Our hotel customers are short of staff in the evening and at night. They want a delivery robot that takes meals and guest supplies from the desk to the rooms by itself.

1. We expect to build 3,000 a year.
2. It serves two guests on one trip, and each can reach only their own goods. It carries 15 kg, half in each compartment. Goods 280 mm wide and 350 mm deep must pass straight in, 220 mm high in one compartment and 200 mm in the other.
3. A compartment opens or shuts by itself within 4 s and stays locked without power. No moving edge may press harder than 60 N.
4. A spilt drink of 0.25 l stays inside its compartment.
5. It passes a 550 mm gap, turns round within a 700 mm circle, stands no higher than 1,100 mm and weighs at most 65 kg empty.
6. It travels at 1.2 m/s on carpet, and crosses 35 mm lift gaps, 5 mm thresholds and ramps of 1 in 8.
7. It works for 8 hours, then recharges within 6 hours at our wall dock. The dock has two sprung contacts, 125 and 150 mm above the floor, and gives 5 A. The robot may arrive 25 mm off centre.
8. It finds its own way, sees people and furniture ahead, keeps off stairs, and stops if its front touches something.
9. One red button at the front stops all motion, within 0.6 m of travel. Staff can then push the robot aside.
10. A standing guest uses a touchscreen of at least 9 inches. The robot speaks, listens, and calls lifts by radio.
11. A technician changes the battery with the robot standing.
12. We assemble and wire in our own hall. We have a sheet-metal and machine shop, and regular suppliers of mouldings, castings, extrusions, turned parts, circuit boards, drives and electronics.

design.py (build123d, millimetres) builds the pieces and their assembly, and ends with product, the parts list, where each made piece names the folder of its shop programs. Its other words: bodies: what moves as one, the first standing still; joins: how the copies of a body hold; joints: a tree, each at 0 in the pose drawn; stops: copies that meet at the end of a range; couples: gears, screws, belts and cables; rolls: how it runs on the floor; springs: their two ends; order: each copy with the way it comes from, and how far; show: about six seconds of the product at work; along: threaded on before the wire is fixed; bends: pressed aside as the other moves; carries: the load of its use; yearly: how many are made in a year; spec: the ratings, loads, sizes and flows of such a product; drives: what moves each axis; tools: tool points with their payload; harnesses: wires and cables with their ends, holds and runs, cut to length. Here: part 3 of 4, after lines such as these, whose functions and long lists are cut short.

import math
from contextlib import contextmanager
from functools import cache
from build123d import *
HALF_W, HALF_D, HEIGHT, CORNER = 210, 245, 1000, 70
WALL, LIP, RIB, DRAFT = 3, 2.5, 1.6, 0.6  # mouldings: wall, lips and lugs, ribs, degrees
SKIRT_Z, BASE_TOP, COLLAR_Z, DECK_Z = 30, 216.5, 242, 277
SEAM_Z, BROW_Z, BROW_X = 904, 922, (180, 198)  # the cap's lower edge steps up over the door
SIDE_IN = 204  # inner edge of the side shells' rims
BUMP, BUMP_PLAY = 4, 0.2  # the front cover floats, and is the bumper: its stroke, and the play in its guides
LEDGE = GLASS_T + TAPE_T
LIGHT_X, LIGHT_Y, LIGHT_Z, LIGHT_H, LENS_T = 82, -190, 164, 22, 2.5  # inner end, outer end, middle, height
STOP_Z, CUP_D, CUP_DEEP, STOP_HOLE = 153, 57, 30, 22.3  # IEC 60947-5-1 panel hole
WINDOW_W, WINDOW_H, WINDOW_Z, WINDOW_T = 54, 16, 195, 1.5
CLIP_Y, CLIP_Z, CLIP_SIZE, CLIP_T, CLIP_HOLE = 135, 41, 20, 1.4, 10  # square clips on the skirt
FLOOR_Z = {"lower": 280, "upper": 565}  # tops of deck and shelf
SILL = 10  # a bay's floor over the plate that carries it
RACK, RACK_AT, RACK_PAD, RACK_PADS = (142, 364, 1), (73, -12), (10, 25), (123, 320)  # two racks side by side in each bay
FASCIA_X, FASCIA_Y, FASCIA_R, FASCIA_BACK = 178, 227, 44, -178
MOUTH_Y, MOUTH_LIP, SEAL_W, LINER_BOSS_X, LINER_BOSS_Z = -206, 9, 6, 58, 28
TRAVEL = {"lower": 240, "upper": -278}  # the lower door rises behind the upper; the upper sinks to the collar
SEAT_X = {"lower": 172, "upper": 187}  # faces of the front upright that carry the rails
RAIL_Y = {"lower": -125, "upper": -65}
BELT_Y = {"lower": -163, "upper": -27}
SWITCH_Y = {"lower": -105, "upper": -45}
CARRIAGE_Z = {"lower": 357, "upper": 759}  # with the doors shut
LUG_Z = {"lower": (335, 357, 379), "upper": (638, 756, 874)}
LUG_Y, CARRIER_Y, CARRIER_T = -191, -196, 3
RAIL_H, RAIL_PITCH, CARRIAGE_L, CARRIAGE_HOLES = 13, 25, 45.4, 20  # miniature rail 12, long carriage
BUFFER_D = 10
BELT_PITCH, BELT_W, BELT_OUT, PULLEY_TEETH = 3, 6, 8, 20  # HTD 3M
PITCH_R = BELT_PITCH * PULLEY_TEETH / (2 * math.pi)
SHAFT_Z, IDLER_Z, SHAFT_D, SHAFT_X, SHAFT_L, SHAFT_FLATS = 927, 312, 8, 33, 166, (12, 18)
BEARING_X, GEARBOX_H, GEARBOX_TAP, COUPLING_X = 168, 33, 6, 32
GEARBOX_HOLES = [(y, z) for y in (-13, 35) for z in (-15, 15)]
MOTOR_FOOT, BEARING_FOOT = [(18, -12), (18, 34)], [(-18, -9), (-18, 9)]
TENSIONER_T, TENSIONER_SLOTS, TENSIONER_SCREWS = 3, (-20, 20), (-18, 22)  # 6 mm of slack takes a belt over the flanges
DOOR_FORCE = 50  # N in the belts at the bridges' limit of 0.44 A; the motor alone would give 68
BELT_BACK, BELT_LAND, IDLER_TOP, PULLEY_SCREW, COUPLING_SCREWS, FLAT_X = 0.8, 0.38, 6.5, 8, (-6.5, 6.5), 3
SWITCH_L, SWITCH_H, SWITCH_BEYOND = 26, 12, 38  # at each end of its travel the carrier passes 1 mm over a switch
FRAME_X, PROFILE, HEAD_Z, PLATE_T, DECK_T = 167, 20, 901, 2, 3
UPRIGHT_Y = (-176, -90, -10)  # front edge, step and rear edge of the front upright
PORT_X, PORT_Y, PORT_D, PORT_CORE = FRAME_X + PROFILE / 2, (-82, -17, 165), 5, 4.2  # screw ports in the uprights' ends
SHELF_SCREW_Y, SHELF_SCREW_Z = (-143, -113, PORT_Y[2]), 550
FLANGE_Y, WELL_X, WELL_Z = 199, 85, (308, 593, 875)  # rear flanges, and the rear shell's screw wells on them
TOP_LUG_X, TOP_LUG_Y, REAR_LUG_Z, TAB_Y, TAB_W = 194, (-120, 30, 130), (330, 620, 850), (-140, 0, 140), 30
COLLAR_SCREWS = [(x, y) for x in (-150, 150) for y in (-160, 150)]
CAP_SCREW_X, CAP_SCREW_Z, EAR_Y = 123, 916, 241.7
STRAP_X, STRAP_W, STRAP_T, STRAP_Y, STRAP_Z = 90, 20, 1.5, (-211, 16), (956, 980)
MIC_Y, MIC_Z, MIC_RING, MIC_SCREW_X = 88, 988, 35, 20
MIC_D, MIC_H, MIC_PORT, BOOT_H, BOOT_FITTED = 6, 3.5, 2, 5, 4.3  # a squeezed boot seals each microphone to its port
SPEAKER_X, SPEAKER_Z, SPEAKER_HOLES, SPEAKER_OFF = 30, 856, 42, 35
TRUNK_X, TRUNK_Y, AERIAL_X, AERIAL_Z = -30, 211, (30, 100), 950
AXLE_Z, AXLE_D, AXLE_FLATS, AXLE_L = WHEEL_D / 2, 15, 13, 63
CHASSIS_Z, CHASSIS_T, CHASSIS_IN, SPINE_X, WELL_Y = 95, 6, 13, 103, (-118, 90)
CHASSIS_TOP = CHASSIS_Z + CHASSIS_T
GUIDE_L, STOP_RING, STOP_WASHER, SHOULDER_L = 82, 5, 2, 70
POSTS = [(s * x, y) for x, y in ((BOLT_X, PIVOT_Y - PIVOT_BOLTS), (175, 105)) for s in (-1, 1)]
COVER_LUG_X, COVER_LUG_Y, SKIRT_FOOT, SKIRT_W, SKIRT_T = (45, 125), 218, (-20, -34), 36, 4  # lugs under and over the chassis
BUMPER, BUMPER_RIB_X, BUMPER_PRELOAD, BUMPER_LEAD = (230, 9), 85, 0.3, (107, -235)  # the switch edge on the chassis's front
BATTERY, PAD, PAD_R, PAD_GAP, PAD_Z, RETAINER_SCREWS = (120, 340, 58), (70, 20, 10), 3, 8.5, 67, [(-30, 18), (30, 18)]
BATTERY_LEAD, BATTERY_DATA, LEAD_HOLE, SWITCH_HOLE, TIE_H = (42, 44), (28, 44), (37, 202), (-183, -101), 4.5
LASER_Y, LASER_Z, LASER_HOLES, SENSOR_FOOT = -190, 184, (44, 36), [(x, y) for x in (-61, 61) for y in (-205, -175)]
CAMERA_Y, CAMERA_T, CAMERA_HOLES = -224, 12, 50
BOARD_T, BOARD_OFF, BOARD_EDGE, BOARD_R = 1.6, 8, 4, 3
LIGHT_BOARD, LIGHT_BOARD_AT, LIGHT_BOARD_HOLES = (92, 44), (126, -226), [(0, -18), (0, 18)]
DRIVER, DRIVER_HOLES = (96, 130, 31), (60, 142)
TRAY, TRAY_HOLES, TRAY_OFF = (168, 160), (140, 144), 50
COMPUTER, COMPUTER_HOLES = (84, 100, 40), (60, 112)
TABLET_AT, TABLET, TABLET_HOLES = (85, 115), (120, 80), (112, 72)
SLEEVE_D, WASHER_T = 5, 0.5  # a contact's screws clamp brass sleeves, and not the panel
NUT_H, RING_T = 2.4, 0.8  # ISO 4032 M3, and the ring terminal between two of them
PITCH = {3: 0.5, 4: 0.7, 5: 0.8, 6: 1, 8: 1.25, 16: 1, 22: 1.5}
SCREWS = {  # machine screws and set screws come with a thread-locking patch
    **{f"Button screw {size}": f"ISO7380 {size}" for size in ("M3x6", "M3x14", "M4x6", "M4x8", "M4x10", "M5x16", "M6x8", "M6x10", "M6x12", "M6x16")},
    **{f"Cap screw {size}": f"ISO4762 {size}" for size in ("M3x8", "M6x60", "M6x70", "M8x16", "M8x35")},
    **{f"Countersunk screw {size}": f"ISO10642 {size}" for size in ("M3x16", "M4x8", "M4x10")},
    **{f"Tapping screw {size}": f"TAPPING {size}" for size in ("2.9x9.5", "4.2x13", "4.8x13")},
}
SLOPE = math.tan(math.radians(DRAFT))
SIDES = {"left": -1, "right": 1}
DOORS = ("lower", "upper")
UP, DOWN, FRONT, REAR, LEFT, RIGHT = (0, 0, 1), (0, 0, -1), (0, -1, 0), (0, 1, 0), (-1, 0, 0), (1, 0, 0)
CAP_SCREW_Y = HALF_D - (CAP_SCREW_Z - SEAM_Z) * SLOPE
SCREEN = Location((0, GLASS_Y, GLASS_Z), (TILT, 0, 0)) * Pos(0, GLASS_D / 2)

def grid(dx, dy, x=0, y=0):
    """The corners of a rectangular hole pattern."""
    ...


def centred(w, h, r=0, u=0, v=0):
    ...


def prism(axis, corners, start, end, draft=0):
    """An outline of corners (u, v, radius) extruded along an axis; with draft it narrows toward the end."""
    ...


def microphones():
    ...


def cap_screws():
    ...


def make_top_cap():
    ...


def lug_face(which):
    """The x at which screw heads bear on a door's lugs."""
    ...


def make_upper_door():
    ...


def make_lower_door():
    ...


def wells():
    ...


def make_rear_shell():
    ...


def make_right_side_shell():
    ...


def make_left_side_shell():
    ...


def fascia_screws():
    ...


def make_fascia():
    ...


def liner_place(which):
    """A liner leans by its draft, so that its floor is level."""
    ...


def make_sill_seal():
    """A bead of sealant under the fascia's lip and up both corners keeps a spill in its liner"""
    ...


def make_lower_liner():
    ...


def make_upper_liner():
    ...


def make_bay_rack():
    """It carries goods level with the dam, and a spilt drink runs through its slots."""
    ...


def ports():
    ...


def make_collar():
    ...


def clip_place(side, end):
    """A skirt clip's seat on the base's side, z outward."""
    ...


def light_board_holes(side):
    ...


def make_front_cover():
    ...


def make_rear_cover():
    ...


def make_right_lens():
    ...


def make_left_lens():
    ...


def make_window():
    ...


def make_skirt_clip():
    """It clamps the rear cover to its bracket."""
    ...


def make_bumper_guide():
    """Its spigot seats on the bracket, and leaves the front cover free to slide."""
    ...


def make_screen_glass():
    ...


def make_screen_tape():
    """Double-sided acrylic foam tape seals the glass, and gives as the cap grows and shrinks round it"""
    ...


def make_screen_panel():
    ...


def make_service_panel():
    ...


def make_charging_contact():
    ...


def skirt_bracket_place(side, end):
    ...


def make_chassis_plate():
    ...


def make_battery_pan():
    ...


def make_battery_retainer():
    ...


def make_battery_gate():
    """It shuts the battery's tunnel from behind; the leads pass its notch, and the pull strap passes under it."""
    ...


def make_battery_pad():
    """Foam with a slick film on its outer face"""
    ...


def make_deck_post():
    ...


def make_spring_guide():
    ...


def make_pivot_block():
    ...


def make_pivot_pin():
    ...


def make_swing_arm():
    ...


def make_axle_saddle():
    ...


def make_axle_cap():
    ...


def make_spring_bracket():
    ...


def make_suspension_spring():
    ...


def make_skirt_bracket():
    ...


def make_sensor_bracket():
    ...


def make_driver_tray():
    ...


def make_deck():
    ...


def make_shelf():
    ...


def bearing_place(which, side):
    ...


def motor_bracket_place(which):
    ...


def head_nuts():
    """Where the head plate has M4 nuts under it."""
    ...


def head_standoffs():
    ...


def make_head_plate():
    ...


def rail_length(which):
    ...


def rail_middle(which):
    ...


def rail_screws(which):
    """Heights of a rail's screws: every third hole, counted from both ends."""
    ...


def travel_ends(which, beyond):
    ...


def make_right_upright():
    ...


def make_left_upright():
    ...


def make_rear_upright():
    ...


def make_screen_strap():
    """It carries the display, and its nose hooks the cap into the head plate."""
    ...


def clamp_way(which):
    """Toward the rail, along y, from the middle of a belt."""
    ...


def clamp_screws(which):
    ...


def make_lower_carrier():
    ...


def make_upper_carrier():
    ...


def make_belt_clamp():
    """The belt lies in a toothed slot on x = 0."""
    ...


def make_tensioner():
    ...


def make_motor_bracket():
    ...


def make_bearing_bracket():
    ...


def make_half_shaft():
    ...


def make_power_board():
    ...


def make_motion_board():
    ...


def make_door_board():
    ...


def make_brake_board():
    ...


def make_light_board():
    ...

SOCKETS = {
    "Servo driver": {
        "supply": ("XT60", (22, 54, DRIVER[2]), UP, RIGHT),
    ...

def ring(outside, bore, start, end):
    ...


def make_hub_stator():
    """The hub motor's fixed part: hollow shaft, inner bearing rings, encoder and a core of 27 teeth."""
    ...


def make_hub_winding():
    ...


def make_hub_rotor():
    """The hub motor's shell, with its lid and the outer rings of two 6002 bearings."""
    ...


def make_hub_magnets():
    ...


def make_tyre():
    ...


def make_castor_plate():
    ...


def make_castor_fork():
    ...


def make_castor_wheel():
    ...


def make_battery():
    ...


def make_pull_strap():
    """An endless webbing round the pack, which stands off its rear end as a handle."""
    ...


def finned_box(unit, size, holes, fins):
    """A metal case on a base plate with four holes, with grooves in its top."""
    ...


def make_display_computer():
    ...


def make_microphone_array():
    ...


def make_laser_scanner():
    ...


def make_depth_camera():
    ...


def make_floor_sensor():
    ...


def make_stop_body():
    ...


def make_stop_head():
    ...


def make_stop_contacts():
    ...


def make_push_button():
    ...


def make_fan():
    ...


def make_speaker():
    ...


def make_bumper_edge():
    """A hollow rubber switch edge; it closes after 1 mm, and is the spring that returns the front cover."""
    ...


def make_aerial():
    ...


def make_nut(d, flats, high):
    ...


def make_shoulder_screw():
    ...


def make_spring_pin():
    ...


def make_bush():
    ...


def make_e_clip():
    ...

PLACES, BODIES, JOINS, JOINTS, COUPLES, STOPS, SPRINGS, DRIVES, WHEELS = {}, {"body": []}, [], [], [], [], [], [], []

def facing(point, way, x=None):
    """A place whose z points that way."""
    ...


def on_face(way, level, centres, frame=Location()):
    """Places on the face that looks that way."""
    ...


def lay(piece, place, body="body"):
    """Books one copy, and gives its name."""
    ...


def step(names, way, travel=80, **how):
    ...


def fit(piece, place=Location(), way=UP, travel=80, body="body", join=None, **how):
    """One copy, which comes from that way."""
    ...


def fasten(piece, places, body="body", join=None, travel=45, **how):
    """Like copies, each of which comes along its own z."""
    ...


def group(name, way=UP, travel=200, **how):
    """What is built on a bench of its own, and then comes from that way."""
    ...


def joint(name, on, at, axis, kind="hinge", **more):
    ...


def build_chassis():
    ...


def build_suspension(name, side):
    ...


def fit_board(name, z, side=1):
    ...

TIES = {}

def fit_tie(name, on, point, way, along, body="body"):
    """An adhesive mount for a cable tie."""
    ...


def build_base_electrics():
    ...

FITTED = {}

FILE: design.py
def build_upright(name, side):
    """A front upright with the rails, buffers, idlers and switches of both doors."""
    out = (side, 0, 0)
    with group(name + " upright", UP):
        fit(name.title() + " upright", Pos(0, 0, FLOOR_Z["lower"]))
        for which, seat in SEAT_X.items():
            y, idler, heights = RAIL_Y[which], f"{which} {name} idler", rail_screws(which)
            rail = lay(which.title() + " rail", facing((side * seat, y, rail_middle(which)), out))
            carriage = lay(which.title() + " carriage", facing((side * seat, y, CARRIAGE_Z[which]), out), which + " door")
            step([rail, carriage], out)
            fasten("Cap screw M3x8", on_face(out, side * (seat + 3.5), [(y, z) for z in heights]), aside={carriage: [0, 0, sum(heights[:2]) / 2 - CARRIAGE_Z[which]]})
            buffers = fasten("Door buffer", on_face(out, side * seat, [(y, z) for z in travel_ends(which, (CARRIAGE_L + BUFFER_D) / 2)]))
            if side > 0:
                STOPS.extend({"joint": which + " door", "at": at, "between": [carriage, buffer]} for at, buffer in zip(sorted((0, TRAVEL[which])), buffers))
            axle = [(BELT_Y[which], IDLER_Z)]
            fasten("Tensioner", on_face(out, side * seat, axle))
            fasten("Button screw M4x8", on_face(out, side * (seat + TENSIONER_T), [(BELT_Y[which], IDLER_Z + z) for z in TENSIONER_SCREWS]))
            place = on_face(out, side * (seat + BELT_OUT), axle)[0]
            FITTED[idler] = step([lay("Idler sleeve", place), lay("Idler wheel", place, idler)], out)[1]
            fasten("Button screw M3x14", [place * Pos(0, 0, IDLER_TOP)])
            joint(idler, "body", place.position, RIGHT)
            if side < 0:
                ends = [(SWITCH_Y[which], z) for z in travel_ends(which, SWITCH_BEYOND)]
                fasten("End switch", on_face(out, side * seat, ends))
                fasten("Cap screw M3x8", on_face(out, side * (seat + 3), ends))


def build_tower():
    deck_top, front = FLOOR_Z["lower"], WALL + PLATE_T - FASCIA_Y
    with group("tower"):
        deck = fit("Deck")
        fasten("Clinch nut M4", on_face(UP, deck_top, COLLAR_SCREWS), join=(deck, "press"))
        fasten("Clinch nut M4", on_face(FRONT, FLANGE_Y - DECK_T, wells()[:2]), join=(deck, "press"))
        fit_tie("deck", deck, (TRUNK_X, FLANGE_Y, WELL_Z[0]), REAR, UP)
        for name, side in SIDES.items():
            build_upright(name, side)
            fit("Rear upright", Pos(side * PORT_X, PORT_Y[2], deck_top))
            for z in REAR_LUG_Z:
                fit("Slot nut", facing((side * PORT_X, PORT_Y[2] + PROFILE / 2, z), REAR), UP, HEAD_Z - z + 20)
            fit("Slot nut", facing((side * FRAME_X, PORT_Y[2], SHELF_SCREW_Z), (-side, 0, 0)), UP, HEAD_Z - SHELF_SCREW_Z + 20)
        fasten("Button screw M5x16", on_face(DOWN, DECK_Z, ports()))
        fit("Collar", way=DOWN)
        fasten("Button screw M4x8", on_face(DOWN, DECK_Z - WALL, COLLAR_SCREWS))
    fasten("Button screw M6x16", on_face(UP, deck_top, POSTS))
    with group("shelf", UP, 400):
        shelf = fit("Shelf")
        fasten("Clinch nut M4", on_face(FRONT, FLANGE_Y - PLATE_T, wells()[2:4]), join=(shelf, "press"))
        fasten("Clinch nut M4", on_face(REAR, front, fascia_screws()[:2]), join=(shelf, "press"))
        fit_tie("shelf", shelf, (TRUNK_X, FLANGE_Y, WELL_Z[1]), REAR, UP)
    for side in (-1, 1):
        seats = on_face((-side, 0, 0), side * (FRAME_X - PLATE_T), [(y, SHELF_SCREW_Z) for y in SHELF_SCREW_Y])
        fasten("Button screw M4x8", seats[:2])
        fasten("Button screw M4x6", seats[2:])
    with group("head plate"):
        head = fit("Head plate")
        pressed = (head, "press")
        fasten("Clinch nut M4", on_face(DOWN, HEAD_Z - PLATE_T, head_nuts()), join=pressed)
        fasten("Clinch nut M4", on_face(FRONT, FLANGE_Y - PLATE_T, wells()[4:]) + on_face(FRONT, EAR_Y - PLATE_T, cap_screws()), join=pressed)
        fasten("Clinch nut M4", on_face(REAR, front, fascia_screws()[2:]), join=pressed)
        fasten("Clinch nut M3", on_face(FRONT, FLANGE_Y - PLATE_T, grid(SPEAKER_HOLES, SPEAKER_HOLES, SPEAKER_X, SPEAKER_Z)), join=pressed)
        fasten("Clinch standoff", on_face(UP, HEAD_Z - PLATE_T, head_standoffs()), join=pressed)
        fit("Switch grommet", Pos(*SWITCH_HOLE, HEAD_Z - PLATE_T), join=(head, "snap"))
        fit_tie("head", head, (TRUNK_X, FLANGE_Y, WELL_Z[2]), REAR, UP)
        for name, x, y, along in (("lower motor", -66, BELT_Y["upper"], REAR), ("switches", -118, BELT_Y["upper"], REAR)):
            fit_tie(name, head, (x, y, HEAD_Z), UP, along)
    fasten("Button screw M5x16", on_face(UP, HEAD_Z, ports()))


def build_door_drive(which):
    """The gear motor turns both belts through two half shafts."""
    shaft, leaf, y, bracket = which + " door shaft", which + " door", BELT_Y[which], motor_bracket_place(which)
    axis, belt_x = [(y, SHAFT_Z)], SEAT_X[which] + BELT_OUT
    with group(which + " door motor"):
        fit("Motor bracket", bracket)
        place = on_face(RIGHT, GEARBOX_H / 2, axis)[0]
        motor = step([lay("Door gearbox", place), lay("Door motor can", place), lay("Door motor shaft", place, shaft)], LEFT)
        fasten("Button screw M4x6", on_face(RIGHT, GEARBOX_H / 2 + PLATE_T, [(y + u, SHAFT_Z + v) for u, v in GEARBOX_HOLES]))
    fasten("Button screw M4x6", on_face(UP, PLATE_T, MOTOR_FOOT, bracket))
    joint(leaf, "body", (belt_x, RAIL_Y[which], CARRIAGE_Z[which]), UP, "slide", range=sorted((0, TRAVEL[which])))
    joint(shaft, "body", (0, y, SHAFT_Z), RIGHT)
    for name, side in SIDES.items():
        out, idler = (side, 0, 0), f"{which} {name} idler"
        fasten("Coupling", on_face(out, side * COUPLING_X, axis), shaft)
        with group(f"{which} {name} bearing"):
            stand = fit("Bearing bracket", bearing_place(which, side))
            place = on_face(out, side * BEARING_X, axis)[0]
            outer, inner = step([lay("Bearing outer ring", place), lay("Bearing inner ring", place, shaft)], out)
            JOINS.append([outer, stand, "press"])
        fasten("Button screw M4x8", on_face(UP, DECK_T, BEARING_FOOT, bearing_place(which, side)))
        fasten("Half shaft", on_face(out, side * SHAFT_X, axis), shaft, (inner, "glue"), 200)  # retaining compound
        hub_way = side if which == "lower" else -side
        pulley = fit("Pulley", facing((side * belt_x, y, SHAFT_Z), (hub_way, 0, 0)), out, body=shaft)
        seats = [side * COUPLING_X + x for x in COUPLING_SCREWS] + [side * belt_x + hub_way * PULLEY_SCREW]
        fasten("Set screw", on_face(UP, SHAFT_Z + FLAT_X + 5, [(x, y) for x in seats]), shaft)
        belt = fit("Belt", facing((side * belt_x, y, IDLER_Z), out), None, in_place="wound")  # slipped over the flanges while the tensioner is slack
        grip = (side * (SEAT_X[which] + RAIL_H), y + clamp_way(which) * PITCH_R, CARRIAGE_Z[which])
        clamp = fit("Belt clamp", facing(grip, (-side, 0, 0), (0, clamp_way(which), 0)), out, body=leaf)
        COUPLES.append({"follows": idler, "drive": shaft, "between": [FITTED[idler], pulley], "belt": belt})
    COUPLES.append({"follows": shaft, "drive": leaf, "ratio": clamp_way(which) * 360 / (BELT_PITCH * PULLEY_TEETH), "between": [pulley, clamp], "belt": belt})
    DRIVES.append({"joint": leaf, "by": [motor[0], motor[2]], "rated": DOOR_FORCE, "peak": DOOR_FORCE, "speed": 100, "brake": True})


def build_head_electrics():
    fit_board("Door board", HEAD_Z)
    fit("Display computer", Pos(*TABLET_AT, HEAD_Z + BOARD_OFF))
    fasten("Button screw M3x6", on_face(UP, HEAD_Z + BOARD_OFF + BOARD_T, grid(*TABLET_HOLES, *TABLET_AT)))
    holes, y = grid(SPEAKER_HOLES, SPEAKER_HOLES, SPEAKER_X, SPEAKER_Z), FLANGE_Y + SPEAKER_OFF
    fasten("Speaker standoff", on_face(REAR, FLANGE_Y, holes))
    fit("Speaker", facing((SPEAKER_X, y, SPEAKER_Z), REAR, LEFT), REAR)
    fasten("Button screw M3x6", on_face(REAR, y + 2, holes))


def build_bays():
    for which in DOORS:
        fit(which.title() + " liner", liner_place(which), FRONT, 450)
        fasten("Tapping screw 4.2x13", on_face(REAR, FLANGE_Y, [(s * LINER_BOSS_X, FLOOR_Z[which] + LINER_BOSS_Z) for s in (-1, 1)]))
    fascia = fit("Fascia", way=FRONT)
    fasten("Button screw M4x8", on_face(FRONT, -FASCIA_Y, fascia_screws()))
    for which in DOORS:
        seal = fit("Sill seal", Pos(0, 0, FLOOR_Z[which]), None, in_place="poured")
        JOINS.extend([seal, wall, "glue"] for wall in (fascia, which.title() + " liner-1"))
        for name, side in SIDES.items():
            x, y = side * RACK_AT[0], RACK_AT[1]
            with group(f"{which} {name} rack", None, path=[[0, 0, 30], [0, -450, 0]]):  # over the dam
                rack = fit("Bay rack", Pos(x, y, FLOOR_Z[which]))
                pads = fasten("Rack pad", on_face(DOWN, FLOOR_Z[which] + SILL, grid(*RACK_PADS, x, y)), join=(rack, "glue"))
            JOINS.extend([pad, which.title() + " liner-1", "glue"] for pad in pads)
    for which in DOORS:
        leaf, x = which + " door", SEAT_X[which] + RAIL_H
        with group(leaf, FRONT, 250):
            fit(which.title() + " door", body=leaf)
            for side in (-1, 1):
                fit(which.title() + " carrier", Pos(side * (x + CARRIER_T / 2) - CARRIER_T / 2, 0), REAR, body=leaf)
                fasten("Button screw M3x6", on_face((-side, 0, 0), side * lug_face(which), [(LUG_Y, z) for z in LUG_Z[which]]), leaf)
        for side in (-1, 1):
            face = (side, 0, 0), side * (x + CARRIER_T)
            fasten("Button screw M3x6", on_face(*face, grid(CARRIAGE_HOLES, CARRIAGE_HOLES, RAIL_Y[which], CARRIAGE_Z[which])), leaf)
            fasten("Tapping screw 2.9x9.5", on_face(*face, clamp_screws(which)), leaf)


def build_bumper():
    """The front cover is fitted out and wired on the bench; a push anywhere on it squeezes the switch edge."""
    body, edge = "bumper", "Bumper edge-1"
    with group("front cover", FRONT, 320):
        cover = fit("Front cover", body=body)
        for name, side in SIDES.items():
            fit(name.title() + " lens", way=FRONT, body=body, join=(cover, "glue"))
            fit_tie(name + " cover", cover, (side * 58, WALL - HALF_D, 119), REAR, RIGHT, body)
            fit("Light board", facing((side * LIGHT_BOARD_AT[0], LIGHT_BOARD_AT[1], LIGHT_Z), FRONT, RIGHT), REAR, 300, body)
            fasten("Tapping screw 2.9x9.5", on_face(REAR, LIGHT_BOARD_AT[1], light_board_holes(side)), body)
        fit("Window", facing((0, WINDOW_T - HALF_D, WINDOW_Z), FRONT, RIGHT), FRONT, body=body, join=(cover, "glue"))
        place = facing((0, CUP_DEEP - HALF_D, STOP_Z), FRONT, RIGHT)
        button = step([lay("Stop button body", place, body), lay("Stop button head", place, "stop button")], FRONT)
        fasten("Stop button nut", on_face(REAR, CUP_DEEP + WALL - HALF_D, [(0, STOP_Z)]), body)
        fit("Stop button contacts", place, REAR, body=body, join=(button[0], "snap"))
    joint(body, "body", (0, -HALF_D, CHASSIS_TOP), REAR, "slide", range=[0, BUMP], holds_by=[edge, cover])
    joint("stop button", body, place.position, REAR, "slide", range=[0, 5], holds_by=button)
    STOPS.extend({"joint": body, "at": at, "between": [cover, stop]} for at, stop in ((0, "Bumper guide-1"), (BUMP, "Chassis plate-1")))
    STOPS.append({"joint": "stop button", "at": 5, "between": button})


def close_shells():
    for name, side in SIDES.items():
        fit(name.title() + " side shell", way=None, path=[[0, 0, 8], [side * 80, 0, 0]])
        fasten("Button screw M4x8", on_face(UP, HEAD_Z + LIP - (SIDE_IN - TOP_LUG_X) * SLOPE, [(side * TOP_LUG_X, y) for y in TOP_LUG_Y]))
        lug = PORT_Y[2] + PROFILE / 2 + WALL - (2 * (SIDE_IN - PORT_X) - PROFILE / 2) * SLOPE
        fasten("Button screw M4x8", on_face(REAR, lug, [(side * PORT_X, z) for z in REAR_LUG_Z]))
    with group("cap", None, path=[[0, 7, 0], [0, 0, 120]]):
        cap = fit("Top cap")
        foam = fasten("Screen tape", [SCREEN * Pos(0, 0, -LEDGE)], join=(cap, "glue"))[0]
        glass = step([lay("Screen glass", SCREEN), lay("Screen panel", SCREEN)], tuple(Plane(SCREEN).z_dir))[0]
        JOINS.append([glass, foam, "glue"])
        step([lay("Screen strap", Pos(s * STRAP_X, 0)) for s in (-1, 1)], DOWN, 120)
        for y, z in zip(STRAP_Y, STRAP_Z):
            fasten("Tapping screw 2.9x9.5", on_face(DOWN, z - STRAP_T, [(s * STRAP_X, y) for s in (-1, 1)]))
        with group("microphones", DOWN, 120):
            array = fit("Microphone array", Pos(0, MIC_Y, MIC_Z))
            fasten("Microphone boot", on_face(UP, MIC_Z + MIC_H, microphones()), join=(array, "glue"))
        fasten("Tapping screw 2.9x9.5", on_face(DOWN, MIC_Z - BOARD_T, [(s * MIC_SCREW_X, MIC_Y) for s in (-1, 1)]))
        wall = HALF_D - WALL - (AERIAL_Z - SEAM_Z + WALL) * SLOPE
        fasten("Aerial", [facing((x, wall, AERIAL_Z), (0, -1, -SLOPE), RIGHT) for x in AERIAL_X], join=(cap, "glue"))
    fasten("Countersunk screw M4x8", on_face(REAR, CAP_SCREW_Y, cap_screws()))
    fit("Rear shell", way=REAR)
    fasten("Button screw M4x8", on_face(REAR, FLANGE_Y + WALL, wells()), travel=70)
    build_bumper()
    fit("Rear cover", way=REAR, travel=320)
    for side, end in grid(2, 2):
        seat = clip_place(side, end) * Pos(0, 0, BUMP_PLAY if end < 0 else 0)
        fasten("Bumper guide" if end < 0 else "Skirt clip", [seat])
        fasten("Countersunk screw M4x10", [seat * Pos(0, 0, CLIP_T)])


def fit_skirt_brackets():
    for side, end in grid(2, 2):
        place = skirt_bracket_place(side, end)
        fit("Skirt bracket", place)
        fasten("Button screw M4x10", on_face(UP, SKIRT_T, [(x, 0) for x in SKIRT_FOOT], place))


build_chassis()
for side_name, side_sign in SIDES.items():
    build_suspension(side_name, side_sign)
fit_skirt_brackets()
build_base_electrics()
build_tower()
for door_name in DOORS:
    build_door_drive(door_name)
build_head_electrics()
build_bays()
close_shells()


# ---- Wiring

LINK = ["+24V", "+5V", "GND", "STOP_A", "STOP_B", "CANH", "CANL"]
COVER = ["LIGHT", "+24V", "LIGHT", "+24V", "+24V", "STOP_A", "+24V", "STOP_B"]
PHASES = ["PHASE_U", "PHASE_V", "PHASE_W"]
TRUNK = ["VDOOR", "GND", "+24V", "GND", "CANH", "CANL"]
PINOUTS = {
    "Power board": {
        "J1": ("XT60 male", ["GND", "VBAT"]),
        "J2": ("XT60 female", ["GND", "VDRIVE"]),
        "J3": ("VH", ["+12V", "GND"]),
        "J4": ("VH", TRUNK),
        "J5": ("VH", ["DOCK", None, "GND"]),
        "J6": ("XH", ["KEY", "GND", "+24V", "RELEASE", "+12V", "GND"]),
        "J7": ("XH", LINK),
        "J8": ("PH", ["TX", "RX", "GND"]),
        "J9": ("XH", ["STOP_A", "RUN", "STOP_B", "RUN", "VBRAKE", "RUN", "VBRAKE", "RUN"]),
    },
    "Motion board": {
        "J1": ("XH", LINK),
        "J2": ("XH", ["CANH", "CANL", "GND"]),
        "J3": ("PH", ["TX", "RX", "GND"]),
        "J4": ("XH", COVER),
        "J5": ("PH", ["+3V3", "FLOOR_L", "GND", "+3V3", "FLOOR_R", "GND", "BUMPER", "GND"]),
    },
    "Door board": {
        "J1": ("VH", TRUNK),
        **{ref: ("PH", [name + "_M1", name + "_M2", "+3V3", "GND", name + "_A", name + "_B"]) for ref, name in (("J2", "LOWER"), ("J3", "UPPER"))},
        "J4": ("PH", [net for k in range(1, 5) for net in ("+12V_ENDS", f"END{k}", "GND")]),
        "J5": ("XH", ["+12V_HEAD", "GND", "TX", "RX"]),
    },
    "Brake board": {"J1": ("MR30", PHASES), "J2": ("wire pads", PHASES), "J3": ("PH", ["VBRAKE", "RUN"])},
    "Light board": {"J1": ("PH", ["LIGHT", "+24V"])},
}


def header(board, ref, copy=1, **more):
    return {"board": f"{board}-{copy}", "ref": ref, **more}


def terminal(unit, by, at, out, row=RIGHT, copy=1, **more):
    """A harness end on a bought unit, given in the unit's own frame."""
    seat = Plane(PLACES[unit][copy - 1] * facing(at, out, row))
    return {"on": f"{unit}-{copy}", "by": by, "at": list(seat.origin), "out": list(seat.z_dir), "row": list(seat.x_dir), **more}


def socket(unit, name, copy=1, **more):
    return terminal(unit, *SOCKETS[unit][name], copy, **more)


def tie(name, bundle):
    mount, point, way, along = TIES[name]
    return {"tie": mount, "at": list(point + way * (TIE_H + bundle / 2)), "along": list(along)}


def tape(on, at, along):
    return {"by": "tape", "on": on, "at": list(at), "along": list(along)}


def wire(net, start, end, size, amps=0.05):
    colour = "black" if net == "GND" else "red" if net[0] in "+V" else {"CANH": "yellow", "CANL": "green"}.get(net, "white")
    gauge, _, kind = size.partition(" ")
    return [net, start, end, f"{gauge} {colour} {kind}".strip(), amps]


def straight(nets, start, end, size, amps=0.05, first=1):
    """Wires from consecutive pins of one end to pins 1, 2 and so on of the other."""
    return [wire(net, f"{start}.{first + k}", f"{end}.{k + 1}", size, amps) for k, net in enumerate(nets)]


def branches(nets, start, counts, size):
    """Wires from one plug to several ends, each of which takes that many of its pins in turn."""
    wires = []
    for end, count in counts.items():
        wires += straight(nets[len(wires):len(wires) + count], start, end, size, first=len(wires) + 1)
    return wires


def patch_lead(name, after, start, end, length, points, nets, size, amps=0.05, cover="twisted"):
    return {"name": name, "after": after, "ends": {"a": start, "b": end}, "runs": [{"via": ["a", length, *points, "b"], "cover": cover}], "wires": straight(nets, "a", "b", size, amps)}


def data_lead(name, after, start, end, way, kind, d, holds=None):
    """A ready-made screened cable."""
    return {"name": name, "after": after, "ends": {"a": start, "b": end}, "holds": holds or {}, "runs": [["a", *way, "b"]], "cables": [{"kind": kind, "d": d, "from": "a", "to": "b"}]}


def can_pair(nets, start, end):
    """The bus between two like plugs, as a twisted pair."""
    cores = [[net, str(nets.index(net) + 1), str(nets.index(net) + 1), colour, 0.05] for net, colour in (("CANH", "yellow"), ("CANL", "green"))]
    return {"kind": "2x0.33 twisted pair cable", "d": 3.2, "from": start, "to": end, "cores": cores}


def motor_lead(name, side, copy):
    """A hub motor's lead leaves its hollow shaft, and rises to the tray in a slack loop; its phases pass the brake board."""
    keyed = "labels, and each lead is tied down on its own side"
    return {
        "name": name.title() + " motor",
        "after": "@sensors",
        "ends": {"motor": terminal("Hub stator", "lead", (0, 0, -AXLE_L), DOWN, copy=copy, pitch=0.6), "phases": header("Brake board", "J1", copy, keyed=keyed), "encoder": socket("Servo driver", name + " encoder", keyed=keyed)},
        "holds": {"tray": tie(name + " motor", 7), "driver": tie(name + " phases", 6)},
        "runs": [
            {"via": ["motor", 190, [side * 86, 2, 95], [side * 92, 30, 128], [side * 95, 66, 146], [side * 82, 76, 163], "tray"], "cover": "braid"},
            {"via": ["tray", 125, [side * 76, 14, 186], [side * 54, -18, 191], "driver", 80, [side * 46, -86, 182], "phases"], "cover": "ties"},
            ["tray", 120, [side * 68, 22, 190], [side * 42, 0, 212], "encoder"],
        ],
        "wires": straight(PHASES, "motor", "phases", "AWG16 silicone", MOTOR_AMPS)
        + straight(["+5V", "GND", "HALL_U", "HALL_V", "HALL_W", "ENC_A", "ENC_B"], "motor", "encoder", "AWG28", first=4),
    }


def brake_lead(name, side, copy):
    ends = header("Brake board", "J2", copy), socket("Servo driver", name + " phases", keyed="each reaches only its own side")
    return patch_lead(name.title() + " phases", "@sensors", *ends, 115, [[side * 58, -32, 200], [side * 40, -8, 220]], PHASES, "AWG16 silicone", MOTOR_AMPS, "ties")

def cover_plug(out, mates):
    """The plug pair at which the front cover comes off; its loop lets the cover be drawn out far enough to reach it."""
    return {"on": "Chassis plate-1", "by": "Micro-Fit 2x4", "at": [-84, -186, CHASSIS_TOP + 8], "out": list(out), "row": list(RIGHT), "mates": mates}


def pinout(board, ref):
    return PINOUTS[board][ref][1]


# Rails
#   VBAT      24 V, 20 Ah pack, 30 A; charged with 5 A through the contacts, a diode and a 7 A fuse
#   VDRIVE    24 V, 30 A fuse, behind two 30 A stop relays, precharged: servo driver, 21 A rated and 26 A peak
#   VDOOR     24 V, 3 A fuse, from VDRIVE, or from the release button while it is held: door bridges
#   VBRAKE    24 V from the stop button's second contact, or from the release button while it is held: brake relays
#   +24V      3 A slow fuse ahead of the main one, and a soft-start switch that the power button works: converters, coils, lights
#   +12V      3 A converter on the power board: navigation computer, fan
#   +5V       3 A converter on the power board: its own controller, motion board
#   +12V_HEAD 3 A converter on the door board: display computer
#             in the dock, both 12 V converters stay off until the pack is full
#   +12V_ENDS 0.5 A fuse, from +12V_HEAD: end switches
# Loads and inputs
#   hub motors, their Hall sensors and encoders: servo driver, by "Left motor" and "Right motor", the phases through the brake boards
#   brake relays and the driver's two enable inputs: power board, by "Brakes"; without power the relays short the phases,
#     so that the robot stops, and only creeps on a ramp
#   door motors and encoders: door board, by "Lower door motor" and "Upper door motor"; the worms hold without power
#   end switches: door board, by "End switches"
#   stop button and lights: motion board, by "Front cover" and "Cover feed"; each contact feeds one stop relay and one
#     enable input, with no delay and no controller between
#   bumper and floor sensors: motion board, by "Front sensors"
#   power button, release button, fan: power board, by "Service panel"; in a stop, release frees the wheels and backs the doors off
#   the pack's current, charge and temperature: power board, by "Battery data"; it also reads the dock and both stop relays
#   laser scanner, depth camera: navigation computer, by "Laser" and "Camera"
#   screen, microphones, speaker, aerials: display computer, each by its own lead
MOTOR_AMPS = 10.5
LANE = (-SEAT_X["lower"] - 2.5, UPRIGHT_Y[1] - 5)
HARNESSES = [
    patch_lead("Computer supply", "Tie mount-2", header("Power board", "J3"), socket("Navigation computer", "supply"), 60, [[2, 84, 140]], pinout("Power board", "J3"), "AWG20", 1.5),
    patch_lead("Serial", "Tie mount-2", header("Motion board", "J3", keyed="label"), socket("Navigation computer", "serial"), 60, [[-14, -78, 134]], ["TX>RX", "RX>TX", "GND"], "AWG26"),
    {
        "name": "Link",
        "after": "Tie mount-2",
        "ends": {"power": header("Power board", "J7"), "motion": header("Motion board", "J1")},
        "holds": {"rear": tie("link rear", 5), "front": tie("link front", 5)},
        "runs": [["power", 88, [-52, 80, 140], "rear", 86, "front", 85, [-42, -78, 138], "motion"]],
        "wires": straight(LINK[:5], "power", "motion", "AWG24", 0.3),
        "cables": [can_pair(LINK, "power", "motion")],
    },
    patch_lead("Battery", "@sensors", terminal("Battery", "lead", (BATTERY_LEAD[0], BATTERY[1] / 2 + 3, BATTERY_LEAD[1]), REAR, pitch=5), header("Power board", "J1"), 160, [[41, LEAD_HOLE[1], CHASSIS_Z], [41, 208, 140], [40, 194, 164]], pinout("Power board", "J1"), "AWG12 silicone", 2 * MOTOR_AMPS + 2, "ties"),
    patch_lead("Battery data", "@sensors", header("Power board", "J8"), terminal("Battery", "lead", (BATTERY_DATA[0], BATTERY[1] / 2 + 3, BATTERY_DATA[1]), REAR, pitch=1.5), 115, [[26, 191, 136], [31, LEAD_HOLE[1], CHASSIS_Z]], ["TX>RX", "RX>TX", "GND"], "AWG26"),
    patch_lead("Driver supply", "@sensors", header("Power board", "J2", keyed="the battery's is of the other gender"), socket("Servo driver", "supply"), 150, [[38, 97, 190], [29, 76, 226]], pinout("Power board", "J2"), "AWG12 silicone", 2 * MOTOR_AMPS, "ties"),
    patch_lead("Driver bus", "@sensors", header("Motion board", "J2"), socket("Servo driver", "can"), 130, [[6, -92, 170], [2, -74, 208]], pinout("Motion board", "J2"), "AWG24"),
    *[lead(name, side, copy) for lead in (brake_lead, motor_lead) for copy, (name, side) in enumerate(SIDES.items(), 1)],
    {
        "name": "Brakes",
        "after": "@sensors",
        "ends": {"board": header("Power board", "J9"), "driver": socket("Servo driver", "enable"), **{name: header("Brake board", "J3", copy) for copy, name in enumerate(SIDES, 1)}},
        "holds": {"fork": {"at": [4, 90, 186], "along": list(UP)}},
        "runs": [
            {"via": ["board", 70, "fork"], "cover": "ties"},
            ["fork", 75, [0, 72, 212], "driver"],
            ["fork", 145, [-20, 76, 210], [-54, 26, 200], "left"],
            ["fork", 150, [6, 58, 216], [50, 22, 200], "right"],
        ],
        "wires": branches(pinout("Power board", "J9"), "board", {"driver": 4, "left": 2, "right": 2}, "AWG24"),
    },
    patch_lead("Laser", "@sensors", socket("Laser scanner", "data", keyed="label"), socket("Navigation computer", "laser"), 145, [[20, -125, 178], [20, -84, 134]], ["+5V", "TX>RX", "RX>TX", "GND"], "AWG26", 0.4),
    data_lead("Camera", "@sensors", socket("Depth camera", "data"), socket("Navigation computer", "camera"), [85, [56, -220, 192], "bracket", 140, [44, -100, 142]], "screened USB cable", 2.8, {"bracket": tape("Sensor bracket-1", (48, -175, 168), REAR)}),
    {
        "name": "Service panel",
        "after": "@service panel",
        "ends": {
            "board": header("Power board", "J6"),
            **{end: terminal(end.title() + " button", "solder", (0, 0, -30), DOWN, pitch=6) for end in ("power", "release")},
            "fan": terminal("Fan", "lead", (-19, 22, 15), UP, pitch=1.5),
        },
        "holds": {"fork": {"at": [2, 180, 146], "along": list(UP)}},
        "runs": [["board", 26, "fork", 120, [30, 172, 180], [66, 186, 174], "power"], ["fork", 135, [36, 160, 170], [70, 180, 140], "release"], ["fork", 140, [-14, 192, 165], [-60, 200, 138], "fan"]],
        "wires": [w for k, (end, amps) in enumerate((("power", 0.01), ("release", 0.6), ("fan", 0.1))) for w in straight(pinout("Power board", "J6")[2 * k:2 * k + 2], "board", end, "AWG22", amps, 2 * k + 1)],
    },
    {
        "name": "Charging",
        "after": "@service panel",
        "ends": {"board": header("Power board", "J5"), **{end: terminal("Nut M3", "ring M3", (0, 0, NUT_H), FRONT, UP, copy) for end, copy in (("minus", 2), ("plus", 4))}},
        "holds": {"fork": {"at": [56, 196, 146], "along": list(REAR)}},
        "runs": [["board", 70, [72, 164, 150], "fork", 52, "plus"], ["fork", 60, "minus"]],
        "wires": [wire("DOCK", "board.1", "plus.1", "AWG18 silicone", 5), wire("GND", "board.3", "minus.1", "AWG18 silicone", 5)],
    },
    {
        "name": "Trunk",
        "after": "Speaker-1",
        "ends": {"power": header("Power board", "J4"), "doors": header("Door board", "J1"), "navigation": socket("Navigation computer", "network"), "display": socket("Display computer", "network")},
        "holds": {name: tie(name, 8) for name in ("deck", "shelf", "head")},
        "runs": [
            ["power", 188, [TRUNK_X, 196, 220], "deck"],
            ["navigation", 255, [-22, 120, 150], [-26, 196, 235], "deck"],
            {"via": ["deck", 287, "shelf", 284, "head"], "cover": "braid"},
            ["head", 175, [-42, 196, 935], [-62, 150, 958], "doors"],
            ["head", 140, [-30, 190, 925], [-26, 146, 922], "display"],
        ],
        "wires": straight(TRUNK[:4], "power", "doors", "AWG22", 1),
        "cables": [can_pair(TRUNK, "power", "doors"), {"kind": "Cat6 slim patch cable", "d": 3.8, "from": "navigation", "to": "display"}],
    },
    {
        "name": "Lower door motor",
        "after": "Speaker-1",
        "ends": {"board": header("Door board", "J2", keyed="by the leads' lengths and labels"), "motor": socket("Door motor can", "lead")},
        "holds": {"plate": tie("lower motor", 4)},
        "runs": [["board", 95, [-80, 24, 934], [-68, -5, 909], "plate", 80, [-54, -58, 920], "motor"]],
        "wires": straight(pinout("Door board", "J2"), "board", "motor", "AWG24", 0.6),
    },
    {
        "name": "Upper door motor",
        "after": "Speaker-1",
        "ends": {"board": header("Door board", "J3", keyed="by the leads' lengths and labels"), "motor": socket("Door motor can", "lead", 2)},
        "runs": [{"via": ["board", 80, [-54, 58, 940], "motor"], "cover": "ties"}],
        # This door hangs on the belts' front runs: motor and encoder pairs are crossed, so that M1 lifts it as it does the lower door
        "wires": [wire(net, f"board.{k}", f"motor.{pin}", "AWG24", 0.6) for k, (net, pin) in enumerate(zip(pinout("Door board", "J3"), (2, 1, 3, 4, 6, 5)), 1)],
    },
    {
        "name": "End switches",
        "after": "Speaker-1",
        "ends": {"board": header("Door board", "J4", fitted_in_place=True), **{f"end{k}": terminal("End switch", "lead", (way * SWITCH_L / 2, 0, 3), (way, 0, 0), REAR, k, pitch=1) for k, way in enumerate((-1, 1, -1, 1), 1)}},
        "holds": {"plate": tie("switches", 4), "edge": tape("Head plate-1", (-148, -98, HEAD_Z + 2), RIGHT), **{f"tape{k}": tape("Left upright-1", (*LANE, z), UP) for k, z in enumerate((380, 470, 590, 720, 865), 1)}},
        "runs": [
            ["board", 90, [-119, 24, 934], [-118, -5, 909], "plate", 88, "edge", 88, [-174, -100, 915], [*SWITCH_HOLE, HEAD_Z], "tape5", 146, "tape4", 131, "tape3", 121, "tape2", 91, "tape1", 112, [-179, -94, 300], [-176, -100, 291], "end1"],
            ["tape4", 74, "end2"],
            ["tape2", 120, [-184, -96, 428], [-191, -70, 408], "end3"],
            ["tape5", 95, [-186, -94, 842], [-191, -66, 834], "end4"],
        ],
        "wires": [w for k in range(4) for w in straight(pinout("Door board", "J4")[3 * k:3 * k + 3], "board", f"end{k + 1}", "AWG28", 0.01, 3 * k + 1)],
    },
    patch_lead("Display supply", "Speaker-1", header("Door board", "J5", keyed="label"), socket("Display computer", "supply"), 120, [[-34, 101, 942], [18, 101, 942]], ["+12V_HEAD", "GND", "TX>RX", "RX>TX"], "AWG22", 1.4),
    patch_lead("Speaker", "Speaker-1", socket("Display computer", "speaker"), terminal("Speaker", "solder", (0, 25, -8), REAR, pitch=8), 140, [[62, 172, 938], [34, 220, 918]], ["AUDIO_P", "AUDIO_N"], "AWG24", 1.1),
    data_lead("Screen", "Speaker-1", socket("Display computer", "display"), socket("Screen panel", "data"), [190, [76, 66, 950], [100, 24, 950], [66, -14, 946]], "eDP display data cable, screened 100 ohm pairs", 3.6),
    data_lead("Microphones", "Speaker-1", socket("Display computer", "microphones"), socket("Microphone array", "data"), [180, [84, 100, 950], [30, 96, 956]], "screened USB cable", 2.8),
    *[
        {
            "name": radio + " aerial",
            "after": "Speaker-1",
            "ends": {"radio": socket("Display computer", radio, exit=list(REAR), keyed="grey and black leads"), "aerial": terminal("Aerial", "lead", (0, 0, 3), UP, copy=copy)},
            "runs": [["radio", length, [x, 192, 945], "aerial"]],
            "cables": [{"kind": "coax", "d": 1.13, "from": "radio", "to": "aerial"}],
        }
        for copy, (radio, length, x) in enumerate((("4G", 160, 95), ("Wi-Fi", 140, 140)), 1)
    ],
    {
        "name": "Front sensors",
        "after": "@sensors",
        "ends": {
            "board": header("Motion board", "J5"),
            **{name: socket("Floor sensor", "data", copy, keyed="by the leads' lengths") for copy, name in enumerate(SIDES, 1)},
            "bumper": terminal("Bumper edge", "lead", (*BUMPER_LEAD, CHASSIS_TOP), UP, pitch=1.5),
        },
        "holds": {"tie": tie("right front", 4), "plate": tape("Chassis plate-1", (-30, -152, CHASSIS_TOP + 1.5), RIGHT)},
        "runs": [
            ["board", 90, [60, -116, 136], "tie", 90, [86, -196, 130], "right"],
            ["tie", 110, [104, -200, 114], [107, -226, 118], "bumper"],
            ["board", 125, [34, -136, 138], [6, -152, 106], "plate", 115, [-58, -166, 112], [-72, -208, 130], "left"],
        ],
        "wires": branches(pinout("Motion board", "J5"), "board", {"left": 3, "right": 3, "bumper": 2}, "AWG26"),
    },
    {
        "name": "Cover feed",
        "after": "@sensors",
        "ends": {"board": header("Motion board", "J4"), "plug": cover_plug(REAR, "Front cover.plug")},
        "holds": {"tie": tie("left front", 5)},
        "runs": [{"via": ["board", 105, [-48, -128, 140], [-76, -130, 114], "tie", 29, "plug"], "cover": "ties"}],
        "wires": straight(COVER, "board", "plug", "AWG24"),
    },
    {
        "name": "Front cover",
        "after": "Stop button contacts-1",
        "ends": {
            "plug": cover_plug(FRONT, "Cover feed.plug") | {"after": "@front cover"},
            **{name: header("Light board", "J1", copy) for copy, name in enumerate(SIDES, 1)},
            "stop": terminal("Stop button contacts", "screw", (0, 0, -44), DOWN, pitch=5),
        },
        "holds": {name + " tie": tie(name + " cover", 5) for name in SIDES},
        "runs": [
            {"via": ["plug", 300, [-98, -205, 120], [-110, -180, 124], [-114, -140, 130], [-140, -128, 134], [-160, -150, 134], [-146, -192, 130], [-110, -220, 129], "left tie"], "cover": "braid"},
            ["left tie", 115, [-92, -214, 136], [-116, -196, 150], "left"],
            ["left tie", 140, [-30, -214, 126], [-28, -170, 140], [-14, -152, 150], "stop"],
            ["left tie", 118, "right tie", 115, [92, -214, 136], [116, -196, 150], "right"],
        ],
        "wires": branches(COVER, "plug", {"left": 2, "right": 2, "stop": 4}, "AWG24"),
    },
]


# ---- Pieces

WHITE, ZINC, ALUMINIUM, BLACK = "#ece9e0 plastic", "zinc steel", "aluminium", "black plastic"
MADE = {
    ("PC-ABS", WHITE): ["Top cap", "Upper door", "Lower door", "Front cover", "Rear cover"],
    ("ABS", WHITE): ["Left side shell", "Right side shell", "Rear shell", "Fascia", "Collar", "Lower liner", "Upper liner"],
    ("ABS", "grey plastic"): ["Skirt clip"],
    ("acetal (POM)", "grey plastic"): ["Bumper guide"],
    ("PC", "#d4e6ff plastic"): ["Left lens", "Right lens"],
    ("PC", "clear"): ["Window"],
    ("PC-ABS V0", BLACK): ["Service panel"],
    ("PA6-GF30", BLACK): ["Belt clamp"],
    ("mild steel S235", "dark grey paint"): ["Chassis plate", "Battery pan", "Deck"],
    ("mild steel S235", ZINC): ["Swing arm", "Spring bracket", "Axle cap", "Pivot block", "Battery retainer", "Battery gate", "Skirt bracket", "Motor bracket", "Bearing bracket", "Tensioner", "Lower carrier", "Upper carrier", "Screen strap"],
    ("free-cutting steel 11SMnPb30", ZINC): ["Deck post", "Spring guide"],
    ("alloy steel 42CrMo4", "blackened steel"): ["Pivot pin"],
    ("stainless steel 303", "stainless steel"): ["Half shaft"],
    ("spring steel", "blackened steel"): ["Suspension spring"],
    ("aluminium 5052-H32", ALUMINIUM): ["Shelf", "Head plate", "Driver tray", "Sensor bracket", "Bay rack"],
    ("aluminium 6061-T6", ALUMINIUM): ["Axle saddle"],
    ("aluminium 6063-T6", "black anodised aluminium"): ["Left upright", "Right upright", "Rear upright"],
    ("brass C260", "nickel"): ["Charging contact"],
    ("foam", "black foam"): ["Battery pad", "Screen tape"],
    ("FR4", "green plastic"): ["Power board", "Motion board", "Door board", "Brake board"],
    ("FR4", "white plastic"): ["Light board"],
}


def bought(name, material, finish, grams, *threads, **more):
    return {"bought": name, "material": material, "finish": finish, "grams": grams, **({"threads": list(threads)} if threads else {}), **more}


def thread(d, start, end, male=False):
    return {"male": male, "d": d, "pitch": PITCH[d], "from": list(start), "to": list(end)}


def tapped(d, centres, start, end, male=False):
    return [thread(d, (*c, start), (*c, end), male) for c in centres]


def standoff(d, length, grams):
    return bought(f"hexagon standoff M{d} x {length}, male-female", "brass", "brass", grams, *tapped(d, [(0, 0)], 0, -6, True), *tapped(d, [(0, 0)], length, length - 2 * d))


HUB = "hub servo motor 6.5 inch, 24 V 250 W, 6.5 N m, with tyre, Hall sensors and 1024-line encoder"
CASTOR = "swivel castor, top plate 60 x 60, 70 x 20 polyurethane, 40 kg"
GEAR_MOTOR = "worm gear motor 24 V 100 rpm, 0.65 N m, 58 x 40, two 8 mm shafts, Hall encoder; plus on lead 1 turns it anticlockwise, seen at its mounting face"
STOP = "emergency stop button 22 mm, 30 mm head, twist release, 2 NC, low profile"
IDLER = "idler pulley HTD 3M, 20 teeth, 6 mm belt, on two ball bearings, bore 3"
TOUCHSCREEN = "touchscreen display 10.5 inch with bonded cover glass, 5 V 4 W"
RAILS = {which: f"profile rail and carriage miniature 12, long, {rail_length(which)} long, 3.72 kN" for which in DOORS}
MIDDLE = [(0, 0)]
BOUGHT = {
    "Hub stator": bought(HUB, "steel", "steel", 980),
    "Hub winding": bought(HUB, "copper", "copper", 370),
    "Hub rotor": bought(HUB, "aluminium", "dark grey paint", 850),
    "Hub magnets": bought(HUB, "steel", "nickel", 300),
    "Tyre": bought(HUB, "rubber", "black rubber", 420),
    "Castor plate": bought(CASTOR, "zinc steel", ZINC, 86),
    "Castor fork": bought(CASTOR, "zinc steel", ZINC, 120),
    "Castor wheel": bought(CASTOR, "pa6", "grey plastic", 70),
    "Pivot bush": bought("flanged plain bush 10 x 12 x 7, flange 18, plastic", "filled pa6 with solid lubricant", "dark grey plastic", 0.6),
    "Pivot clip": {"bought": "DIN6799 8"},
    "Rubber stop ring": bought(f"rubber buffer ring 20 x 9.6 x {STOP_RING}", "rubber", "black rubber", 1.4),
    "Spring pin": bought("slotted spring pin ISO 8752 4 x 16, heavy duty, 11.24 kN", "spring steel", "oiled spring steel", 0.93),
    "Shoulder screw": bought("shoulder screw 10 x 70, M8, ISO 7379, 12.9", "steel", "blackened steel", 58, *tapped(8, MIDDLE, -SHOULDER_L, -SHOULDER_L - 13, True)),
    "Battery": bought("lithium battery pack 24 V 20 Ah, 30 A, with protection and gauge board, thermistor, XT60 lead and serial lead", "aluminium", "#2b5ea8 plastic", 4600),
    "Pull strap": bought("endless polyester webbing 15 x 1, 980 round", "webbing", "black fabric", 12),
    "Contact sleeve": bought("brass spacer sleeve 5 x 3.2 x 3", "brass", "brass", 0.3),
    "Servo driver": bought("two-channel servo driver 24 V, 2 x 15 A, CAN, two wired enable inputs", "aluminium", "black anodised aluminium", 420),
    "Navigation computer": bought("fanless embedded computer 12 V 15 W", "aluminium", ALUMINIUM, 480),
    "Display computer": bought("Android display computer board 12 V 8 W with amplifier, 4G and Wi-Fi", "FR4", "#1d4f8c plastic", 95),
    "Laser scanner": bought("2D laser scanner 25 m, 5 V 2 W, serial", "PC", BLACK, 150, *tapped(3, grid(*LASER_HOLES), 0, 5)),
    "Depth camera": bought("depth camera module 5 V 2 W, USB", "aluminium", BLACK, 30, *tapped(3, [(s * CAMERA_HOLES / 2, 0) for s in (-1, 1)], 0, 5)),
    "Floor sensor": bought("infrared time-of-flight floor sensor 3.3 V 0.07 W, 30 to 300 mm, switching output", "PC", BLACK, 3),
    "Microphone array": bought("ring array of six microphones, 5 V 0.5 W, USB", "FR4", "green plastic", 20),
    "Microphone boot": bought("soft rubber microphone boot 6 x 2 x 5, self-adhesive", "rubber", "black rubber", 0.15),
    "Screen glass": bought(TOUCHSCREEN, "glass", BLACK, 100),
    "Screen panel": bought(TOUCHSCREEN, "glass", "#b9e2f5 plastic", 480),
    "Sill seal": bought("MS polymer adhesive sealant, food grade, from a cartridge", "MS polymer rubber", "white rubber", 3),
    "Rack pad": bought("hook-and-loop pad 10 x 25, 3 thick when closed, self-adhesive", "pa6", "white plastic", 0.4),
    "Speaker": bought("voice loudspeaker 52 x 52, 30 deep, 4 ohm, 5 W", "steel", "blackened steel", 110),
    "Aerial": bought("adhesive aerial 60 x 16, 700 to 2700 MHz, with U.FL lead", "FR4", BLACK, 2),
    "Fan": bought("axial fan 50 x 50 x 15, 12 V 1.2 W, 21 m3/h", "pbt", BLACK, 31),
    "Bumper edge": bought("miniature rubber safety switch edge 6 x 9, 230 long, self-adhesive, 8k2 end resistor, 24 V 10 mA", "rubber", "black rubber", 11),
    "Stop button body": bought(STOP, "pa6", BLACK, 12, *tapped(22, MIDDLE, -0.5, -11, True)),
    "Stop button head": bought(STOP, "pa6", "#a8161c plastic", 9),
    "Stop button nut": bought(STOP, "pa6", "grey plastic", 3, *tapped(22, MIDDLE, 0, 6)),
    "Stop button contacts": bought(STOP, "pa6", "grey plastic", 26),
    "Power button": bought("metal push button M16, latching, short body, 3 A", "stainless steel", "stainless steel", 16, *tapped(16, MIDDLE, 0, -16, True)),
    "Release button": bought("metal push button M16, momentary, short body, 3 A", "stainless steel", "stainless steel", 16, *tapped(16, MIDDLE, 0, -16, True)),
    "Button nut": bought("panel nut M16 x 1", "brass", "nickel", 3, *tapped(16, MIDDLE, 0, 3)),
    **{f"{which.title()} rail": bought(name, "bearing steel", "ground steel", round(0.65 * rail_length(which))) for which, name in RAILS.items()},
    **{f"{which.title()} carriage": bought(name, "bearing steel", "ground steel", 54, *tapped(3, grid(CARRIAGE_HOLES, CARRIAGE_HOLES), RAIL_H, RAIL_H - 3.5)) for which, name in RAILS.items()},
    "Door buffer": bought("rubber stop buffer 10 x 10, stud M4 x 5", "rubber", "black rubber", 2, *tapped(4, MIDDLE, 0, -5, True)),
    "End switch": bought("flat inductive proximity switch 12 V 10 mA, NPN, 2.5 mm", "pbt", "#e0a010 plastic", 5),
    "Door gearbox": bought(GEAR_MOTOR, "zinc alloy", "zinc alloy", 230, *tapped(4, [(z, -y) for y, z in GEARBOX_HOLES], 0, -GEARBOX_TAP)),
    "Door motor can": bought(GEAR_MOTOR, "nickel steel", "nickel", 175),
    "Door motor shaft": bought(GEAR_MOTOR, "steel", "steel", 25),
    "Coupling": bought("rigid shaft coupling 8 x 18 x 24", "aluminium", ALUMINIUM, 13, *[thread(4, (4, 0, z), (9, 0, z)) for z in COUPLING_SCREWS]),
    "Pulley": bought("timing pulley HTD 3M, 20 teeth, 6 mm belt, bore 8", "aluminium", ALUMINIUM, 9, thread(4, (4, 0, PULLEY_SCREW), (8.5, 0, PULLEY_SCREW))),
    "Idler sleeve": bought(IDLER, "steel", "steel", 3),
    "Idler wheel": bought(IDLER, "aluminium", ALUMINIUM, 6),
    "Belt": bought("timing belt round-tooth 3 mm, 6 wide, endless, 1290 long, 430 teeth", "rubber", "black rubber", 18, flexible=True),
    "Bearing outer ring": bought("flanged ball bearing F688-2RS, 8 x 16 x 5", "bearing steel", "steel", 3),
    "Bearing inner ring": bought("flanged ball bearing F688-2RS, 8 x 16 x 5", "bearing steel", "steel", 1.5),
    "Battery grommet": bought("open cable grommet, hole 24, bore 20, groove 6", "rubber", "black rubber", 2.5),
    "Switch grommet": bought("open cable grommet, hole 12, bore 8, groove 2", "rubber", "black rubber", 0.9),
    "Tie mount": bought("adhesive cable tie mount 19 x 19", "pa6", "white plastic", 0.8),
    "Board standoff": standoff(3, BOARD_OFF, 1.8),
    "Tray standoff": standoff(4, TRAY_OFF, 18),
    "Speaker standoff": standoff(3, SPEAKER_OFF, 7.8),
    "Slot nut": bought("T-slot nut for profile, slot 6, M4, sliding, with spring ball, steel", "steel", ZINC, 3, *tapped(4, MIDDLE, -0.4, -5.4)),
    "Clinch standoff": {"bought": "STANDOFF M3x10"},
    "Clinch nut M3": {"bought": "CLINCH M3"},
    "Clinch nut M4": {"bought": "CLINCH M4"},
    "Nut M3": {"bought": "ISO4032 M3"},
    "Washer M3": {"bought": "ISO7089 M3"},
    "Washer M10": {"bought": "ISO7089 M10"},
    "Set screw": {"bought": "ISO4026 M4x5"},
    **{name: {"bought": standard} for name, standard in SCREWS.items()},
}


def copies(piece, part):
    return [place * part for place in PLACES[piece]]


if __name__ == "__main__":
    assembly = Compound(children=[
        *copies("Top cap", make_top_cap()),  # Top cap
        *copies("Upper door", make_upper_door()),  # Upper door
        *copies("Lower door", make_lower_door()),  # Lower door
        *copies("Front cover", make_front_cover()),  # Front cover
        *copies("Rear cover", make_rear_cover()),  # Rear cover
        *copies("Left side shell", make_left_side_shell()),  # Left side shell
        *copies("Right side shell", make_right_side_shell()),  # Right side shell
        *copies("Rear shell", make_rear_shell()),  # Rear shell
        *copies("Fascia", make_fascia()),  # Fascia
        *copies("Collar", make_collar()),  # Collar
        *copies("Lower liner", make_lower_liner()),  # Lower liner
        *copies("Upper liner", make_upper_liner()),  # Upper liner
        *copies("Skirt clip", make_skirt_clip()),  # Skirt clip
        *copies("Bumper guide", make_bumper_guide()),  # Bumper guide
        *copies("Left lens", make_left_lens()),  # Left lens
        *copies("Right lens", make_right_lens()),  # Right lens
        *copies("Window", make_window()),  # Window
        *copies("Service panel", make_service_panel()),  # Service panel
        *copies("Belt clamp", make_belt_clamp()),  # Belt clamp
        *copies("Chassis plate", make_chassis_plate()),  # Chassis plate
        *copies("Battery pan", make_battery_pan()),  # Battery pan
        *copies("Deck", make_deck()),  # Deck
        *copies("Swing arm", make_swing_arm()),  # Swing arm
        *copies("Spring bracket", make_spring_bracket()),  # Spring bracket
        *copies("Axle cap", make_axle_cap()),  # Axle cap
        *copies("Pivot block", make_pivot_block()),  # Pivot block
        *copies("Battery retainer", make_battery_retainer()),  # Battery retainer
        *copies("Battery gate", make_battery_gate()),  # Battery gate
        *copies("Skirt bracket", make_skirt_bracket()),  # Skirt bracket
        *copies("Motor bracket", make_motor_bracket()),  # Motor bracket
        *copies("Bearing bracket", make_bearing_bracket()),  # Bearing bracket
        *copies("Tensioner", make_tensioner()),  # Tensioner
        *copies("Lower carrier", make_lower_carrier()),  # Lower carrier
        *copies("Upper carrier", make_upper_carrier()),  # Upper carrier
        *copies("Screen strap", make_screen_strap()),  # Screen strap
        *copies("Deck post", make_deck_post()),  # Deck post
        *copies("Spring guide", make_spring_guide()),  # Spring guide
        *copies("Pivot pin", make_pivot_pin()),  # Pivot pin
        *copies("Half shaft", make_half_shaft()),  # Half shaft
        *copies("Suspension spring", make_suspension_spring()),  # Suspension spring
        *copies("Shelf", make_shelf()),  # Shelf
        *copies("Head plate", make_head_plate()),  # Head plate
        *copies("Driver tray", make_driver_tray()),  # Driver tray
        *copies("Sensor bracket", make_sensor_bracket()),  # Sensor bracket
        *copies("Bay rack", make_bay_rack()),  # Bay rack
        *copies("Axle saddle", make_axle_saddle()),  # Axle saddle
        *copies("Left upright", make_left_upright()),  # Left upright
        *copies("Right upright", make_right_upright()),  # Right upright
        *copies("Rear upright", make_rear_upright()),  # Rear upright
        *copies("Charging contact", make_charging_contact()),  # Charging contact
        *copies("Battery pad", make_battery_pad()),  # Battery pad
        *copies("Screen tape", make_screen_tape()),  # Screen tape
        *copies("Power board", make_power_board()),  # Power board
        *copies("Motion board", make_motion_board()),  # Motion board
        *copies("Door board", make_door_board()),  # Door board
        *copies("Brake board", make_brake_board()),  # Brake board
        *copies("Light board", make_light_board()),  # Light board
        *copies("Hub stator", make_hub_stator()),  # Hub stator
        *copies("Hub winding", make_hub_winding()),  # Hub winding
        *copies("Hub rotor", make_hub_rotor()),  # Hub rotor
        *copies("Hub magnets", make_hub_magnets()),  # Hub magnets
        *copies("Tyre", make_tyre()),  # Tyre
        *copies("Castor plate", make_castor_plate()),  # Castor plate
        *copies("Castor fork", make_castor_fork()),  # Castor fork
        *copies("Castor wheel", make_castor_wheel()),  # Castor wheel
        *copies("Pivot bush", make_bush()),  # Pivot bush
        *copies("Pivot clip", make_e_clip()),  # Pivot clip
        *copies("Rubber stop ring", ring(20, 9.6, 0, STOP_RING)),  # Rubber stop ring
        *copies("Shoulder screw", make_shoulder_screw()),  # Shoulder screw
        *copies("Spring pin", make_spring_pin()),  # Spring pin
        *copies("Battery", make_battery()),  # Battery
        *copies("Pull strap", make_pull_strap()),  # Pull strap
        *copies("Contact sleeve", ring(SLEEVE_D, 3.2, 0, WALL)),  # Contact sleeve
        *copies("Servo driver", finned_box("Servo driver", DRIVER, DRIVER_HOLES, (2, 80))),  # Servo driver
        *copies("Navigation computer", finned_box("Navigation computer", COMPUTER, COMPUTER_HOLES, (6, COMPUTER[1]))),  # Navigation computer
        *copies("Display computer", make_display_computer()),  # Display computer
        *copies("Laser scanner", make_laser_scanner()),  # Laser scanner
        *copies("Depth camera", make_depth_camera()),  # Depth camera
        *copies("Floor sensor", make_floor_sensor()),  # Floor sensor
        *copies("Microphone array", make_microphone_array()),  # Microphone array
        *copies("Microphone boot", ring(MIC_D, MIC_PORT, 0, BOOT_H)),  # Microphone boot
        *copies("Screen glass", make_screen_glass()),  # Screen glass
        *copies("Screen panel", make_screen_panel()),  # Screen panel
        *copies("Sill seal", make_sill_seal()),  # Sill seal
        *copies("Rack pad", prism("Z", centred(*RACK_PAD), 0, WALL)),  # Rack pad
        *copies("Speaker", make_speaker()),  # Speaker
        *copies("Aerial", make_aerial()),  # Aerial
        *copies("Fan", make_fan()),  # Fan
        *copies("Bumper edge", make_bumper_edge()),  # Bumper edge
        *copies("Stop button body", make_stop_body()),  # Stop button body
        *copies("Stop button head", make_stop_head()),  # Stop button head
        *copies("Stop button nut", make_nut(22, 27, 6)),  # Stop button nut
        *copies("Stop button contacts", make_stop_contacts()),  # Stop button contacts
        *copies("Power button", make_push_button()),  # Power button
        *copies("Release button", make_push_button()),  # Release button
        *copies("Button nut", make_nut(16, 19, 3)),  # Button nut
